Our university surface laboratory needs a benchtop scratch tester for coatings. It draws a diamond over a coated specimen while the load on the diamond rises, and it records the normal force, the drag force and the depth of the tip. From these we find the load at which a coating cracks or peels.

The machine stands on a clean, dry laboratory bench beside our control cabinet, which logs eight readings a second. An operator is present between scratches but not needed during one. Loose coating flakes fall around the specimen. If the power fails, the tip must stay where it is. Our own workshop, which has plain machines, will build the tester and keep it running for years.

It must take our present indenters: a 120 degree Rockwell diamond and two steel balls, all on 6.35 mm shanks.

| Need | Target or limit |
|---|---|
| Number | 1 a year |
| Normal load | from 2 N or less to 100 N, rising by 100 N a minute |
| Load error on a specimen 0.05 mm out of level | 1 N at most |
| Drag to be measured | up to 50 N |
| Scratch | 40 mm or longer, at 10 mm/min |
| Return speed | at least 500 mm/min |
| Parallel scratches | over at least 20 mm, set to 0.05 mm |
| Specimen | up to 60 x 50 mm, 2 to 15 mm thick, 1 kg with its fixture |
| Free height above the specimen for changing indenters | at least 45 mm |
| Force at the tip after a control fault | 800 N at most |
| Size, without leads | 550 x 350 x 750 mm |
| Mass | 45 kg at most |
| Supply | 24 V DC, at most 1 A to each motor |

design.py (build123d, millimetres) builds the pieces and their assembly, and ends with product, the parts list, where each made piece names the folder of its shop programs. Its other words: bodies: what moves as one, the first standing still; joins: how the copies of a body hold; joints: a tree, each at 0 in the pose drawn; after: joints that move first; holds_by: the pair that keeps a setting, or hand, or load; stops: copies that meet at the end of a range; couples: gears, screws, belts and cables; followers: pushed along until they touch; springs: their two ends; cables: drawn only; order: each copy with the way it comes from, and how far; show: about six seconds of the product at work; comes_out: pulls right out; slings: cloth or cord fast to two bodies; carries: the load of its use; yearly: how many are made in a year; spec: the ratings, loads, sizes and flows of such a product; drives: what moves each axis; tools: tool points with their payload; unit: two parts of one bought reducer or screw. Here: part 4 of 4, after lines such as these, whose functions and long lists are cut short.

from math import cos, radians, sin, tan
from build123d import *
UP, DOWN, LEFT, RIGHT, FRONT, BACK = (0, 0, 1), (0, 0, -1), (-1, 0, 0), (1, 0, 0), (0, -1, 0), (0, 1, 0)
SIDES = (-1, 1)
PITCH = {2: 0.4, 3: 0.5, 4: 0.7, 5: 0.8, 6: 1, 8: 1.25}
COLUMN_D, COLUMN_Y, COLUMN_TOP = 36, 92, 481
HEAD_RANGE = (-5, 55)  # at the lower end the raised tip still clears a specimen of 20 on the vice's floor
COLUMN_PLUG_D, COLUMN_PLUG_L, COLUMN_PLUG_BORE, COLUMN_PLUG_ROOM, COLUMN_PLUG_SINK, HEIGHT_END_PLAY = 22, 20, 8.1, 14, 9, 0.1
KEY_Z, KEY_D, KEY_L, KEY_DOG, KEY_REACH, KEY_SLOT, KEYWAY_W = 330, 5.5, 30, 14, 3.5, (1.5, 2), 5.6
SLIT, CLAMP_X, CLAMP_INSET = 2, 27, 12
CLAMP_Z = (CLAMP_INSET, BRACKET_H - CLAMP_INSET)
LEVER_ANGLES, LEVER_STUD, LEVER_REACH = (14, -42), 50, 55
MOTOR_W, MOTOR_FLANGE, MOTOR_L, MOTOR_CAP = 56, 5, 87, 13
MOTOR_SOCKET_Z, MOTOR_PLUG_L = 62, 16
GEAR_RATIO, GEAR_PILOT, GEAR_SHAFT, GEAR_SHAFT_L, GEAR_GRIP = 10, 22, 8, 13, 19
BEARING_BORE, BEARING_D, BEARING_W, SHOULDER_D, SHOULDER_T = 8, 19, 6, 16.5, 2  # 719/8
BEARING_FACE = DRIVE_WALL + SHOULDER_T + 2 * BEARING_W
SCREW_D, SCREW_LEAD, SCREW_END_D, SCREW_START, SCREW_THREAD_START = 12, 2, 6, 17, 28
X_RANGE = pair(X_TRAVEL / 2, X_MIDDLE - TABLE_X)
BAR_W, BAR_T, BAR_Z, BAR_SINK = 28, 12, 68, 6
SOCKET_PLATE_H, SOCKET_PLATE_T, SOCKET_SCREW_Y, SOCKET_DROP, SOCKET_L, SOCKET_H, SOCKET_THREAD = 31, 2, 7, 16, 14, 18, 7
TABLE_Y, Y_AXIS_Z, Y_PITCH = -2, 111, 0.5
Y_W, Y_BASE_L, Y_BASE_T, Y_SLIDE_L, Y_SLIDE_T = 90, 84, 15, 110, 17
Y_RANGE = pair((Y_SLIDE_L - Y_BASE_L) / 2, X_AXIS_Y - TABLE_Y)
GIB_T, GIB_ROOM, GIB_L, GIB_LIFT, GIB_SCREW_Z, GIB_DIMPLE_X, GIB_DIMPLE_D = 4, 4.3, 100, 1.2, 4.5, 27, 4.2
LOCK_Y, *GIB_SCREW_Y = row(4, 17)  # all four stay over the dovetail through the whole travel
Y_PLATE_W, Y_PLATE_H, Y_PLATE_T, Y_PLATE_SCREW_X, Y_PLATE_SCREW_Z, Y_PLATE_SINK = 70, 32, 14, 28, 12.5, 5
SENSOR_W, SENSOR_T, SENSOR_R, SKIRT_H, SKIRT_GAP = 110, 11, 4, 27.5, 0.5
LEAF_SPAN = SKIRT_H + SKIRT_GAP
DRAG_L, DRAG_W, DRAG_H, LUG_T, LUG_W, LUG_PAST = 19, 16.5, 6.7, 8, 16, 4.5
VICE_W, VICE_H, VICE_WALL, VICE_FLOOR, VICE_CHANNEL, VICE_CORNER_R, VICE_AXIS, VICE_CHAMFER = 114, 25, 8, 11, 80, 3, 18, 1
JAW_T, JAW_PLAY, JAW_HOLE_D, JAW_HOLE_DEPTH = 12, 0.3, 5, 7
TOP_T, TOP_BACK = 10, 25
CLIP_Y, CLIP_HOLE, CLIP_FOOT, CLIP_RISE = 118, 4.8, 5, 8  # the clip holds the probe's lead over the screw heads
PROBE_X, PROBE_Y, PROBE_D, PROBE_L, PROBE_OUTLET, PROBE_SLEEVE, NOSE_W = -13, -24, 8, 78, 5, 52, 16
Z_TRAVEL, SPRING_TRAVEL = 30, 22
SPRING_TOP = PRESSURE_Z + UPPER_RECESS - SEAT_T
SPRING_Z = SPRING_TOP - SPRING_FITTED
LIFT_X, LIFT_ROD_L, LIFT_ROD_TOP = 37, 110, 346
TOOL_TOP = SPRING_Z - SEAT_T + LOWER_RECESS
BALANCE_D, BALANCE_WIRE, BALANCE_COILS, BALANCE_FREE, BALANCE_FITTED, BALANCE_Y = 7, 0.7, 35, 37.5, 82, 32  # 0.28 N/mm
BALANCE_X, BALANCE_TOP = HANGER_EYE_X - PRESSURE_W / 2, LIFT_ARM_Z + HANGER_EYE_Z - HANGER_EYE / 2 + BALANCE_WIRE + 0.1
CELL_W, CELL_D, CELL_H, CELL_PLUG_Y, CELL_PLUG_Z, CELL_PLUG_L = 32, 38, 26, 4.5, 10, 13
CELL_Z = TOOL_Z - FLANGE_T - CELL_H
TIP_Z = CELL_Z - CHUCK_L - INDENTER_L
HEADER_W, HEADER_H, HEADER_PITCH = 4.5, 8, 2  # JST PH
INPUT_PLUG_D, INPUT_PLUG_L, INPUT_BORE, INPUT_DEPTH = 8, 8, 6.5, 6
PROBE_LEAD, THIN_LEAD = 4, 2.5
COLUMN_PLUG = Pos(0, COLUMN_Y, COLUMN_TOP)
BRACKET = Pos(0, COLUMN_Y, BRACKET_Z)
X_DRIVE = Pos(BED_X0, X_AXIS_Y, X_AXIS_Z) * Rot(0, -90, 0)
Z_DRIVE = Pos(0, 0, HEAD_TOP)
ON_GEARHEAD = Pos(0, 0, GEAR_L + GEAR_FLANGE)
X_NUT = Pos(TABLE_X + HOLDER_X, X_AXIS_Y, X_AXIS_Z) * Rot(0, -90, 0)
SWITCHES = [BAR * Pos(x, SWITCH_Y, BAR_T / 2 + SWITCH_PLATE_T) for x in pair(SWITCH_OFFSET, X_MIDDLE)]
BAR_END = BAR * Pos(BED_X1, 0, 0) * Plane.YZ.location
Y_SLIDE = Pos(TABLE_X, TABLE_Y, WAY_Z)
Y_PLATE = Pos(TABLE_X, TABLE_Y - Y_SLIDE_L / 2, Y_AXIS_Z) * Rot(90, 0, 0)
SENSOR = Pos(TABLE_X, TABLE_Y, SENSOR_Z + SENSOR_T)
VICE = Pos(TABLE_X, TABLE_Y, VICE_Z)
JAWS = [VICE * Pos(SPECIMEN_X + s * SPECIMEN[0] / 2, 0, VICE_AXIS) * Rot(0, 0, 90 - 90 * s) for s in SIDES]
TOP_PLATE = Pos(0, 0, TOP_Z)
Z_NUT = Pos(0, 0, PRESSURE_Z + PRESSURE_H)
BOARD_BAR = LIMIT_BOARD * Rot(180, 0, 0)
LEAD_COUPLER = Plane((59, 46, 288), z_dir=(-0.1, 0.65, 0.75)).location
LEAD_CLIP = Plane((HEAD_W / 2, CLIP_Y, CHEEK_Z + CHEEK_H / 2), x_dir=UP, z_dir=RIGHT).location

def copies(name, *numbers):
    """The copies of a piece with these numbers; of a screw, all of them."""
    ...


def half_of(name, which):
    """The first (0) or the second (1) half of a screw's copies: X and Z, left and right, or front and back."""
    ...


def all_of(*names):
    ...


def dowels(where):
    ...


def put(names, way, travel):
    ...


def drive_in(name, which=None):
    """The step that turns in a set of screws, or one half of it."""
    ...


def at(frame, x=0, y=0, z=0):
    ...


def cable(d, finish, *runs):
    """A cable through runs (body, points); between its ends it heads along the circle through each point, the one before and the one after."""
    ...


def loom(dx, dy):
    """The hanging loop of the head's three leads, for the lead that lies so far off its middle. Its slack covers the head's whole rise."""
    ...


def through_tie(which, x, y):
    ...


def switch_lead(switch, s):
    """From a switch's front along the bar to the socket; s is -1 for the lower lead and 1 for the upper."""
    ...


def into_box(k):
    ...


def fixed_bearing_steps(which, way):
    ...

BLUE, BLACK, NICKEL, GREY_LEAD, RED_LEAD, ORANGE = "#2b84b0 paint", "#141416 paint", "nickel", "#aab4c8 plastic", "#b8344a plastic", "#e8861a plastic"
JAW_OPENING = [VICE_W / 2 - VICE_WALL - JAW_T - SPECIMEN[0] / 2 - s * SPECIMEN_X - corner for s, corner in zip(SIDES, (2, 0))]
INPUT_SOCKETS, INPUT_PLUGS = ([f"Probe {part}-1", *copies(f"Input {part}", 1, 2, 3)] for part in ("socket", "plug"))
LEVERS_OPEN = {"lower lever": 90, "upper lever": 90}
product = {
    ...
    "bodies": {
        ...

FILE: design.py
        "head": ["Bracket-1", "Column key-1", "Height nut-1", "Lead clip-1", *copies("Cheek", 1, 2), "Top plate-1", "Cross bar-1", *copies("Ball bush", 1, 2), *copies("Z stop pin", 1, 2),
                 "Coupling housing-1", "Gearhead-2", "Z motor-1", "Motor plug-2", *copies("Thrust bearing outer", 3, 4), "Bearing cover-2", "Depth probe-1", "Z rail-1",
                 "Limit board-1", *copies("Light barrier", 1, 2), "Limit plug-1", "Lead coupler-1", "Loom tie-1", "Board bar-1", "Board guard-1", *dowels("top plate"), *dowels("cross bar"),
                 *half_of("Cover screw", 1), *copies("Gearhead screw"), *half_of("Motor screw", 1),
                 *all_of("Cheek screw", "Top plate screw", "Cross bar screw", "Bush set screw", "Housing screw", "Probe set screw", "Z rail screw", "Guard screw")],
        "lower lever": ["Clamp lever-1"], "upper lever": ["Clamp lever-2"],
        "z rotor": ["Z rotor-1", "Gearhead input-2"],
        "z screw": ["Z ball screw-1", "Gearhead output-2", "Coupling-2", "Locknut-2", *copies("Thrust bearing inner", 3, 4)],
        "loading slide": ["Pressure block-1", "Z ball nut-1", *copies("Guide rod", 1, 2), *copies("Z buffer", 1, 2), "Spring seat-1", "Flag-1", "Lift arm-1", "Lift rod-1",
                          "Lift collar-1", *copies("Lift nut", 1, 2), "Spring hanger-1", *half_of("Nut flange screw", 1), *all_of("Rod set screw", "Lift arm screw", "Hanger screw")],
        "tool slide": ["Tool arm-1", "Z guide block-1", "Tool housing-1", "Lift plate-1", "Stop sleeve-1", "Load spring-1", "Probe post-1", "Probe core-1", "Sensor flange-1",
                       "Normal force sensor-1", "Tool holder-1", "Diamond indenter-1", "Spring anchor-1", "Balance spring-1",
                       *all_of("Tool arm screw", "Tool housing screw", "Lift plate screw", "Flange screw", "Force sensor screw", "Indenter set screw")],
    },
    # Medium threadlocker, which is not listed, holds both locknuts, the column key, the probe's post and core and all set screws
    "joins": [
        # All pins are m6 in H7, drawn line to line; each is shut in or stands on a floor
        *[[dowel, piece, "press"] for where, piece in (("bed", "Base-1"), ("carriage", "Carriage-1"), ("y slide", "Y slide-1"), ("platform", "Platform-1"), ("vice", "Vice body-1"))
          for dowel in dowels(where)],
        *[[dowel, cheek, "press"] for where in ("top plate", "cross bar") for dowel, cheek in zip(dowels(where), copies("Cheek", 1, 2))],
        *[[f"Z stop pin-{k}", "Bracket-1", "press"] for k in (1, 2)],
        *[join for k in (1, 2, 3, 4) for join in ([f"X stop pin-{k}", "X bed-1", "press"], [f"X buffer-{k}", f"X stop pin-{k}", "press"])],
        *[join for k, axis in ((1, "X"), (2, "Z")) for join in (
            [f"Coupling-{k}", f"{axis} ball screw-1", "clamp"], [f"Coupling-{k}", f"Gearhead output-{k}", "clamp"],
            [f"Gearhead input-{k}", f"{axis} rotor-1", "clamp"], [f"Motor plug-{k}", f"{axis} motor-1", "press"])],  # the plug locks by its coupling ring
        ["Overload pin-1", "Sensor base-1", "press"],
        ["Floating bearing inner-1", "X ball screw-1", "press"],  # a light j5 fit between a shoulder and the circlip
        ["Index bush-1", "Y plate-1", "glue"], ["Column plug-1", "Column-1", "glue"],  # retaining compound
        # The bellows stick to hook-and-loop tape and peel off for service
        ["Left bellows-1", "Motor block-1", "glue"], ["Right bellows-1", "End block-1", "glue"],
        ["Left bellows-1", "Carriage-1", "glue"], ["Right bellows-1", "Carriage-1", "glue"],
        *[[f"Cable tie-{k}", "Switch bar-1", "press"] for k in (1, 2, 3, 4)], ["Lead clip-1", "Cheek-2", "press"],
        *[[part, "Limit board-1", "solder"] for part in ("Light barrier-1", "Light barrier-2", "Limit plug-1")],
        *[[part, "Amplifier board-1", "solder"] for part in (*INPUT_SOCKETS, "Signal socket-1")],
        *[[plug, socket, "press"] for plug, socket in zip(INPUT_PLUGS, INPUT_SOCKETS)],  # each latches in its socket
        ["Specimen-1", "Vice body-1", "rests"],  # it lies on the vice's floor and the jaws squeeze it
        ["Small ball indenter-1", "Base-1", "rests"], ["Large ball indenter-1", "Base-1", "rests"],
    ],
    "joints": [
        {"name": "x", "type": "slide", "on": "frame", "moves": "carriage", "at": at(X_NUT), "axis": RIGHT, "range": X_RANGE},
        {"name": "x screw", "type": "hinge", "on": "frame", "moves": "x screw", "at": at(X_DRIVE, z=BEARING_W - BEARING_FACE), "axis": RIGHT},
        {"name": "x rotor", "type": "hinge", "on": "frame", "moves": "x rotor", "at": at(X_DRIVE * ON_GEARHEAD), "axis": RIGHT},
        {"name": "y", "type": "slide", "on": "carriage", "moves": "table", "at": at(Y_SLIDE), "axis": BACK, "range": Y_RANGE},
        {"name": "y knob", "type": "hinge", "on": "table", "moves": "y knob", "at": at(Y_PLATE, z=Y_PLATE_T), "axis": BACK,
         "range": [360 * y / Y_PITCH for y in Y_RANGE], "after": {"y lock": 180}},
        {"name": "y lock", "type": "screw", "on": "table", "moves": "y lock", "at": at(Y_SLIDE, Y_W / 2, LOCK_Y, GIB_SCREW_Z), "axis": RIGHT, "pitch": PITCH[4],
         "range": [0, 360 * (Y_W / 2 - GIB_DIMPLE_X + 1) / PITCH[4]], "comes_out": True},
        # The jaws' ranges start on this specimen; without it they close further
        *[joint for side, way, jaw, opening in zip(("left", "right"), (LEFT, RIGHT), JAWS, JAW_OPENING) for joint in (
            {"name": f"{side} jaw", "type": "slide", "on": "table", "moves": f"{side} jaw", "at": at(jaw), "axis": way, "range": [0, opening]},
            {"name": f"{side} thumb screw", "type": "hinge", "on": f"{side} jaw", "moves": f"{side} thumb screw", "at": at(jaw, JAW_T), "axis": way,
             "range": [0, 360 * opening / PITCH[6]]})],
        {"name": "head height", "type": "slide", "on": "frame", "moves": "head", "at": [0, COLUMN_Y, KEY_Z], "axis": UP, "range": HEAD_RANGE,
         "holds_by": ["Bracket-1", "Column-1"], "after": LEVERS_OPEN},
        {"name": "height screw", "type": "hinge", "on": "frame", "moves": "height screw", "at": at(COLUMN_PLUG, z=-COLUMN_PLUG_SINK), "axis": DOWN,
         "range": [360 * z / PITCH[8] for z in HEAD_RANGE], "after": LEVERS_OPEN},  # turned with a 6 mm key
        *[{"name": lever, "type": "screw", "on": "head", "moves": lever, "at": at(BRACKET, CLAMP_X, 0, z), "axis": BACK, "pitch": PITCH[8],
           "range": [0, 360 * (LEVER_STUD + 1) / PITCH[8]], "comes_out": True} for lever, z in zip(("lower lever", "upper lever"), CLAMP_Z)],
        {"name": "z", "type": "slide", "on": "head", "moves": "loading slide", "at": at(Z_NUT), "axis": UP, "range": [-Z_TRAVEL, 0]},
        {"name": "z screw", "type": "hinge", "on": "head", "moves": "z screw", "at": at(Z_DRIVE, z=BEARING_W - BEARING_FACE), "axis": UP},
        {"name": "z rotor", "type": "hinge", "on": "head", "moves": "z rotor", "at": at(Z_DRIVE * ON_GEARHEAD), "axis": UP},
        # The tool slide runs on the bracket's rail; its travel is counted from the loading slide, on whose collar it hangs
        {"name": "plunger", "type": "slide", "on": "loading slide", "moves": "tool slide", "at": [LIFT_X, 0, TOOL_TOP], "axis": UP, "range": [0, SPRING_TRAVEL]},
    ],
    "stops": [
        {"joint": "y", "at": Y_RANGE[0], "between": ["Y stop-1", "Y base-1"]}, {"joint": "y", "at": Y_RANGE[1], "between": ["Y plate-1", "Y base-1"]},
        *[{"joint": "head height", "at": end, "between": ["Column key-1", "Column-1"]} for end in HEAD_RANGE],
        {"joint": "plunger", "at": 0, "between": ["Lift plate-1", "Lift collar-1"]}, {"joint": "plunger", "at": SPRING_TRAVEL, "between": ["Stop sleeve-1", "Spring seat-1"]},
    ],
    "couples": [
        *[couple for k, axis in ((1, "x"), (2, "z")) for couple in (
            {"follows": f"{axis} screw", "drive": axis, "ratio": -360 / SCREW_LEAD, "between": [f"{axis.upper()} ball screw-1", f"{axis.upper()} ball nut-1"], "unit": True},
            {"follows": f"{axis} rotor", "drive": f"{axis} screw", "ratio": GEAR_RATIO, "between": [f"Gearhead input-{k}", f"Gearhead output-{k}"], "unit": True})],
        {"follows": "y", "drive": "y knob", "ratio": Y_PITCH / 360, "between": ["Y nut-1", "Y screw-1"]},
        {"follows": "head height", "drive": "height screw", "ratio": PITCH[8] / 360, "between": ["Height nut-1", "Height screw-1"]},
        *[{"follows": f"{side} jaw", "drive": f"{side} thumb screw", "ratio": PITCH[6] / 360, "between": [nut, f"Thumb screw-{k}"]}
          for k, side, nut in ((1, "left", "Vice body-1"), (2, "right", "Vice end-1"))],
    ],
    "followers": [{"joint": "plunger", "between": ["Diamond indenter-1", "Specimen-1"], "toward": -1}],
    "springs": [{"copy": "Load spring-1", "from": ["tool slide", [0, 0, SPRING_Z]], "to": ["loading slide", [0, 0, SPRING_TOP]]},
                {"copy": "Balance spring-1", "from": ["tool slide", [BALANCE_X, BALANCE_Y, BALANCE_TOP - BALANCE_FITTED]], "to": ["loading slide", [BALANCE_X, BALANCE_Y, BALANCE_TOP]]}],
    "slings": [["Left bellows-1", "frame", "carriage"], ["Right bellows-1", "frame", "carriage"]],
    # 3000 rpm through 10:1 and a lead of 2 give 10 mm/s. At its drive's limit of 1 A a motor gives 0.06 Nm, or 0.5 Nm at the gearhead, so the coupling slips first.
    # It slips at 0.127 to 0.173 Nm; less 0.02 Nm for nut and bearings, at 90% in the screw, that is 300 to 430 N, whatever the rotor's speed or the controller does.
    # Both force sensors' stops bear 1000 N, and a Rockwell diamond 1471 N. In use the controller halts at 110% of the set normal force and at 100 N of drag.
    "drives": [{"joint": "x", "by": ["X motor-1", "X rotor-1"], "rated": 300, "peak": 430, "speed": 10, "brake": False},
               {"joint": "z", "by": ["Z motor-1", "Z rotor-1"], "rated": 300, "peak": 430, "speed": 10, "brake": True}],
    "tools": [{"on": "Diamond indenter-1", "at": [0, 0, TIP_Z], "payload_kg": 0}, {"on": "Vice body-1", "at": at(VICE, z=VICE_H), "payload_kg": 1}],
    # Supply rails, all fused in the control cabinet, whose stop button drops the two 24 V drive rails through a safety relay.
    # No mains reaches the tester; the orange cables' earth cores and screens bond the motor cases.
    #   24 V, limited to 1 A, X servo drive: X motor, with its 5 V encoder, by the first orange cable
    #   24 V, limited to 1 A, Z servo drive: Z motor, with its 5 V encoder and its brake (24 V, 0.3 A, brake output), by the second orange cable
    #   24 V, 30 mA, logic supply: both X proximity switches, by their grey leads, the limit socket and the white cable, to the X drive's limit inputs
    #   24 V, 100 mA, measuring supply: signal socket, 200 mA fuse on the amplifier board, the depth probe's carrier amplifier (3 V 5 kHz, blue-grey lead, J1),
    #   and two high-side switches for the Z drive's limit inputs (20 V at 4 mA while clear; a dark barrier, a broken lead or a dead supply reads as a limit)
    #   5 V, 50 mA, regulator on the amplifier board: normal force bridge (red lead, J2), Z light barriers (grey lead, J3), drag force bridge (grey lead, J4)
    # Between plugs, ties and grommets the leads hang free; their points there, the coupler and the loom's ties go with the nearest body
    "cables": [
        cable(8, ORANGE, ("frame", [at(X_DRIVE * ON_GEARHEAD, 0, MOTOR_W / 2 + MOTOR_PLUG_L + y, MOTOR_SOCKET_Z) for y in (0, 6)]
                          + [(-219, 67, 70), (-205, 81, 81), (-209, 104, 107), (-232, 131, 102), (-221, 156, 54), (-165, 163, 20), (-107, 203, 9), (-142, 240, 7.5), (-150, 240, 7.5)])),
        cable(8, ORANGE, ("head", [at(Z_DRIVE * ON_GEARHEAD, 0, MOTOR_W / 2 + MOTOR_PLUG_L + y, MOTOR_SOCKET_Z) for y in (0, 6)]
                          + [(-12, 84, 538), (-22, 122, 494), (-22, 138, 430), (-18, 142, 290)]),
              ("frame", [(-3, 152, 205), (9, 154, 165), (6, 156, 131), (-12, 162, 98), (-52, 215, 35), (-100, 272, 9), (-142, 285, 7.5), (-150, 285, 7.5)])),
        cable(PROBE_LEAD, "#8e9fbd plastic", ("head", [at(TOP_PLATE, PROBE_X + PROBE_SLEEVE + x, PROBE_Y, TOP_T - PROBE_OUTLET) for x in (0, 5)]
                                     + [(60, -8, 415), (56, 45, 417), (46, 100, 403), *(at(LEAD_CLIP, x, 0, CLIP_RISE) for x in (3, -3)), (47, 108, 340), (63, 81, 318), *through_tie(0, 1.7, 0)]),
              ("frame", loom(2, 2) + through_tie(1, -1.7, 0) + [(28, 86, 94)] + into_box(0))),
        cable(THIN_LEAD, RED_LEAD, ("tool slide", [(CELL_W / 2 + CELL_PLUG_L + x, CELL_PLUG_Y, CELL_Z + CELL_PLUG_Z) for x in (0, 3)]),
              ("head", [(57, 9, 242), (70, 17, 263), *(at(LEAD_COUPLER, z=z) for z in (-12, -8))])),
        cable(THIN_LEAD, RED_LEAD, ("head", [*(at(LEAD_COUPLER, z=z) for z in (8, 12)), (61, 67, 307), *through_tie(0, -1.6, -1.4)]),
              ("frame", loom(-2, -2) + through_tie(1, 1.6, 1.4) + [(36, 86, 94)] + into_box(1))),
        cable(THIN_LEAD, GREY_LEAD, ("head", [at(BOARD_BAR, z=HEADER_H + z) for z in (0, 3)] + [(59, 62, 318), *through_tie(0, -1.6, 1.4)]),
              ("frame", loom(-3, 3) + through_tie(1, 1.6, -1.4) + [(37, 74, 88), (43, 84, 70)] + into_box(2))),
        cable(THIN_LEAD, GREY_LEAD, ("table", [at(SENSOR, 0, y, LEAF_SPAN / 2) for y in (DRAG_W / 2, SENSOR_W / 2 - 8, SENSOR_W / 2 - 3, SENSOR_W / 2)] + [at(SENSOR, 6, SENSOR_W / 2 + 11, 0)]),
              ("frame", [(22, 62, 85), (45, 68, 60), (59, 84, 66)] + into_box(3))),
        *[cable(3, GREY_LEAD, ("frame", switch_lead(switch, s))) for switch, s in zip(SWITCHES, SIDES)],
        cable(4, "white plastic", ("frame", [at(BAR_END, BAR_W / 2 + y, -SOCKET_DROP, -SOCKET_L / 2) for y in (-3, 4)]
                                   + [(170, 10, 22), (158, 80, 12), (152, 150, 8), (90, 222, 4), (-60, 316, 4), (-142, 330, 7.5), (-150, 330, 7.5)])),
    ],
    "order": [
        put("Base-1", UP, 10), put("Column-1", UP, 40), drive_in("Column screw"), put(copies("Foot", 1, 2, 3, 4), DOWN, 20),
        {"group": "height screw", "steps": [put("Column plug-1", UP, 10), drive_in("Height screw"), put("Height locknut-1", DOWN, 160), put("Height nut-1", DOWN, 35)]},
        put("@height screw", UP, 180),
        put("Name plate-1", FRONT, 10), drive_in("Name plate screw"),
        {"group": "board", "steps": [put("Amplifier board-1", UP, 10), put(INPUT_SOCKETS, FRONT, 10), put("Signal socket-1", BACK, 10)]},
        {"group": "amplifier", "steps": [put("Amplifier lid-1", BACK, 10), put(copies("Standoff", 1, 2, 3, 4), FRONT, 10), put("@board", FRONT, 20),
                                         drive_in("Amplifier screw"), put("Socket nut-1", BACK, 15)]},
        {"group": "box", "steps": [put("Amplifier box-1", UP, 10), put("@amplifier", BACK, 35), drive_in("Lid screw")]},
        put("@box", UP, 20), drive_in("Box screw"),

        put(dowels("bed"), UP, 10), put("X bed-1", UP, 20), drive_in("Bed screw"),
        put(copies("X rail", 1, 2), UP, 20), drive_in("X rail screw"),
        put(copies("X guide block", 1, 3), RIGHT, 150), put(copies("X guide block", 2, 4), RIGHT, 90), put(copies("X stop pin", 1, 2, 3, 4), UP, 20), put(copies("X buffer", 1, 2, 3, 4), UP, 20),
        {"group": "carriage", "steps": [put(["X ball screw-1", "X ball nut-1"], UP, 10), put("Nut holder-1", RIGHT, 170), drive_in("Nut flange screw", 0),
                                        put(["Floating bearing inner-1", "Floating bearing outer-1"], RIGHT, 15), put("Circlip-1", DOWN, 12),
                                        put("Carriage-1", UP, 20), drive_in("Holder screw")]},
        put("@carriage", UP, 40), drive_in("Carriage screw"),
        {"group": "x bearing", "steps": [put("Motor block-1", UP, 10), *fixed_bearing_steps(0, RIGHT)]},
        put("@x bearing", LEFT, 60), drive_in("Motor block screw", 1), put("Locknut-1", LEFT, 45), put("Coupling-1", LEFT, 35),
        {"group": "x gear", "steps": [put("Gear block-1", UP, 10), put(["Gearhead-1", "Gearhead input-1", "Gearhead output-1"], LEFT, 20), drive_in("Gear block screw"),
                                      put(["X motor-1", "X rotor-1"], LEFT, 30), drive_in("Motor screw", 0), put("Motor plug-1", BACK, 15)]},
        put("@x gear", LEFT, 40), drive_in("Motor block screw", 0),
        put("End block-1", RIGHT, 60), drive_in("End block screw"),
        put(["Left bellows-1", "Right bellows-1"], UP, 40), put("Vane-1", FRONT, 10), drive_in("Vane screw"),
        put("Switch bar-1", FRONT, 20), drive_in("Bar screw"), put(copies("Switch plate", 1, 2), UP, 20), put(copies("Slot washer", 1, 2, 3, 4), UP, 10), drive_in("Slot screw"),
        put(copies("Proximity switch", 1, 2), UP, 20), drive_in("Switch screw"), put(copies("Cable tie", 1, 2, 3, 4), FRONT, 10),
        put("Socket plate-1", RIGHT, 10), drive_in("Socket screw", 0), put("Limit socket-1", FRONT, 35), drive_in("Socket screw", 1),

        put(dowels("carriage"), UP, 10), put("Y base-1", UP, 20), drive_in("Y base screw"), put("Y nut-1", UP, 20), drive_in("Y nut screw"),
        put("Y slide-1", FRONT, 120), put("Gib-1", FRONT, 120), drive_in("Gib screw"), put(copies("Gib nut", 1, 2, 3), RIGHT, 10), put("Y lock screw-1", RIGHT, 25),
        {"group": "y drive", "steps": [put("Y plate-1", UP, 10), put("Index bush-1", FRONT, 15), put("Y screw-1", BACK, 45), put("Y knob-1", FRONT, 25), drive_in("Knob set screw")]},
        put("@y drive", FRONT, 65), drive_in("Y plate screw"), put("Y stop-1", UP, 20), drive_in("Y stop screw"),

        put(dowels("y slide"), UP, 10), put("Sensor base-1", UP, 20), drive_in("Sensor base screw"), put("Overload pin-1", UP, 20),
        put("Drag force sensor-1", UP, 20), drive_in("Drag screw", 0),
        {"group": "platform", "steps": [put("Platform-1", UP, 10), put(dowels("platform"), UP, 10)]}, put("@platform", UP, 30), drive_in("Drag screw", 1),
        # the leaves are tightened with the platform on 12 mm gauge blocks
        put(copies("Leaf", 1, 2), LEFT, 20), put(copies("Leaf strip", 1, 2, 3, 4), LEFT, 20), drive_in("Leaf screw", 0),
        put(copies("Leaf", 3, 4), RIGHT, 20), put(copies("Leaf strip", 5, 6, 7, 8), RIGHT, 20), drive_in("Leaf screw", 1),
        put("Skirt-1", UP, 35), drive_in("Skirt screw"), put("Grommet-1", BACK, 10),
        {"group": "vice", "steps": [put("Vice body-1", UP, 10), put(copies("Jaw", 1, 2), UP, 20), put(copies("Keeper", 1, 2), UP, 20), drive_in("Keeper screw", 0), drive_in("Keeper screw", 1),
                                    put(dowels("vice"), RIGHT, 10), put("Vice end-1", RIGHT, 15), drive_in("Vice end screw"),
                                    put("Thumb screw-1", LEFT, 35), put("Thumb screw-2", RIGHT, 55), drive_in("Jaw set screw")]},
        put("@vice", UP, 20), drive_in("Vice screw"), put("Specimen-1", UP, 20),

        {"group": "z screw", "steps": [put("Pressure block-1", UP, 10), put(["Z ball screw-1", "Z ball nut-1"], UP, 65), drive_in("Nut flange screw", 1),
                                       put(copies("Guide rod", 1, 2), UP, 30), drive_in("Rod set screw"), put(copies("Z buffer", 1, 2), UP, 15),
                                       put("Flag-1", RIGHT, 10), put("Lift arm-1", RIGHT, 10), drive_in("Lift arm screw"), put("Lift rod-1", DOWN, 20), put("Lift nut-1", UP, 10),
                                       put("Spring hanger-1", LEFT, 10), drive_in("Hanger screw")]},
        {"group": "z bearing", "steps": [put("Top plate-1", UP, 10), *fixed_bearing_steps(1, DOWN)]},
        {"group": "z gear", "steps": [put("Coupling housing-1", UP, 10), put(["Gearhead-2", "Gearhead input-2", "Gearhead output-2"], UP, 20), drive_in("Gearhead screw"),
                                      put(["Z motor-1", "Z rotor-1"], UP, 30), drive_in("Motor screw", 1), put("Motor plug-2", BACK, 15)]},
        *[{"group": f"{side} cheek", "steps": [put(f"Cheek-{k + 1}", UP, 10), put(dowels("top plate")[k], UP, 10), put(dowels("cross bar")[k], DOWN, 10)]}
          for k, side in enumerate(("left", "right"))],
        {"group": "cross bar", "steps": [put("Cross bar-1", UP, 10), put(copies("Ball bush", 1, 2), UP, 25), drive_in("Bush set screw")]},
        {"group": "tool", "steps": [put("Sensor flange-1", UP, 10), put("Normal force sensor-1", DOWN, 10), drive_in("Force sensor screw"), put("Tool housing-1", UP, 10), drive_in("Flange screw"),
                                    put("Lift plate-1", UP, 10), drive_in("Lift plate screw"), put("Probe post-1", UP, 10), put("Tool holder-1", DOWN, 15),
                                    put("Stop sleeve-1", UP, 15), put("Load spring-1", UP, 35), put("Spring seat-1", UP, 10)]},
        {"group": "head", "steps": [put("Bracket-1", UP, 10), put("Z rail-1", FRONT, 10), drive_in("Z rail screw"), put("Z guide block-1", DOWN, 95), put(copies("Z stop pin", 1, 2), FRONT, 25),
                                    put("Tool arm-1", FRONT, 10), drive_in("Tool arm screw"),
                                    put("@left cheek", LEFT, 15), drive_in("Cheek screw", 0), put("@right cheek", RIGHT, 15), drive_in("Cheek screw", 1), put("Lead clip-1", RIGHT, 10),
                                    put("@cross bar", DOWN, 30), drive_in("Cross bar screw"), put("@z bearing", UP, 20), drive_in("Top plate screw"),
                                    put("@z screw", DOWN, 130), put("Locknut-2", UP, 25), put("Coupling-2", UP, 20),
                                    put("@tool", DOWN, 110), drive_in("Tool housing screw"), put("Lift collar-1", DOWN, 50), put("Lift nut-2", DOWN, 40),
                                    put("Spring anchor-1", LEFT, 10), put("Balance spring-1", LEFT, 15),
                                    put(["Depth probe-1", "Probe core-1"], UP, 110), drive_in("Probe set screw"), put("@z gear", UP, 40), drive_in("Housing screw"),
                                    {"group": "limit board", "steps": [put("Limit board-1", UP, 10), put(copies("Light barrier", 1, 2), LEFT, 10), put("Limit plug-1", RIGHT, 10)]},
                                    put("@limit board", RIGHT, 20), put("Board bar-1", RIGHT, 10), put("Board guard-1", RIGHT, 20), drive_in("Guard screw"),
                                    put(copies("Clamp lever", 1, 2), BACK, 55), put("Diamond indenter-1", DOWN, 15), drive_in("Indenter set screw")]},
        put("@head", UP, 290), put("Column key-1", LEFT, 35),
        put(["Small ball indenter-1", "Large ball indenter-1"], UP, 15), put(copies("Cabinet plug", 1, 2, 3), UP, 10), put("Lead coupler-1", RIGHT, 10),
        put(INPUT_PLUGS, FRONT, INPUT_DEPTH + 1), put(copies("Loom tie", 1, 2), RIGHT, 10),  # the ties are closed round the three leads
    ],
    "show": [
        {"move": {"z": -10}, "seconds": 0.6}, {"move": {"z": -28, "x": 18}, "seconds": 1.5, "steady": True}, {"move": {"z": 0}, "seconds": 0.7},
        {"move": {"x": -7, "y lock": 180}, "seconds": 0.7}, {"move": {"y knob": -5760}, "seconds": 0.9},
        {"move": {"z": -10, "y lock": 0}, "seconds": 0.5}, {"move": {"z": -28, "x": 18}, "seconds": 1.4, "steady": True}, {"move": {"z": 0}, "seconds": 0.6},
    ],
    "carries": [{"on": ["Vice body-1"], "newtons": 210}],
    "spec": {
        "grams": 37000,
        "volts": 24,
        "loads": [{"on": "Vice body-1", "newtons": 50, "way": LEFT}, {"on": "Diamond indenter-1", "newtons": 50, "way": RIGHT},
                  {"on": "Pressure block-1", "newtons": 200, "way": UP}],
    },
}
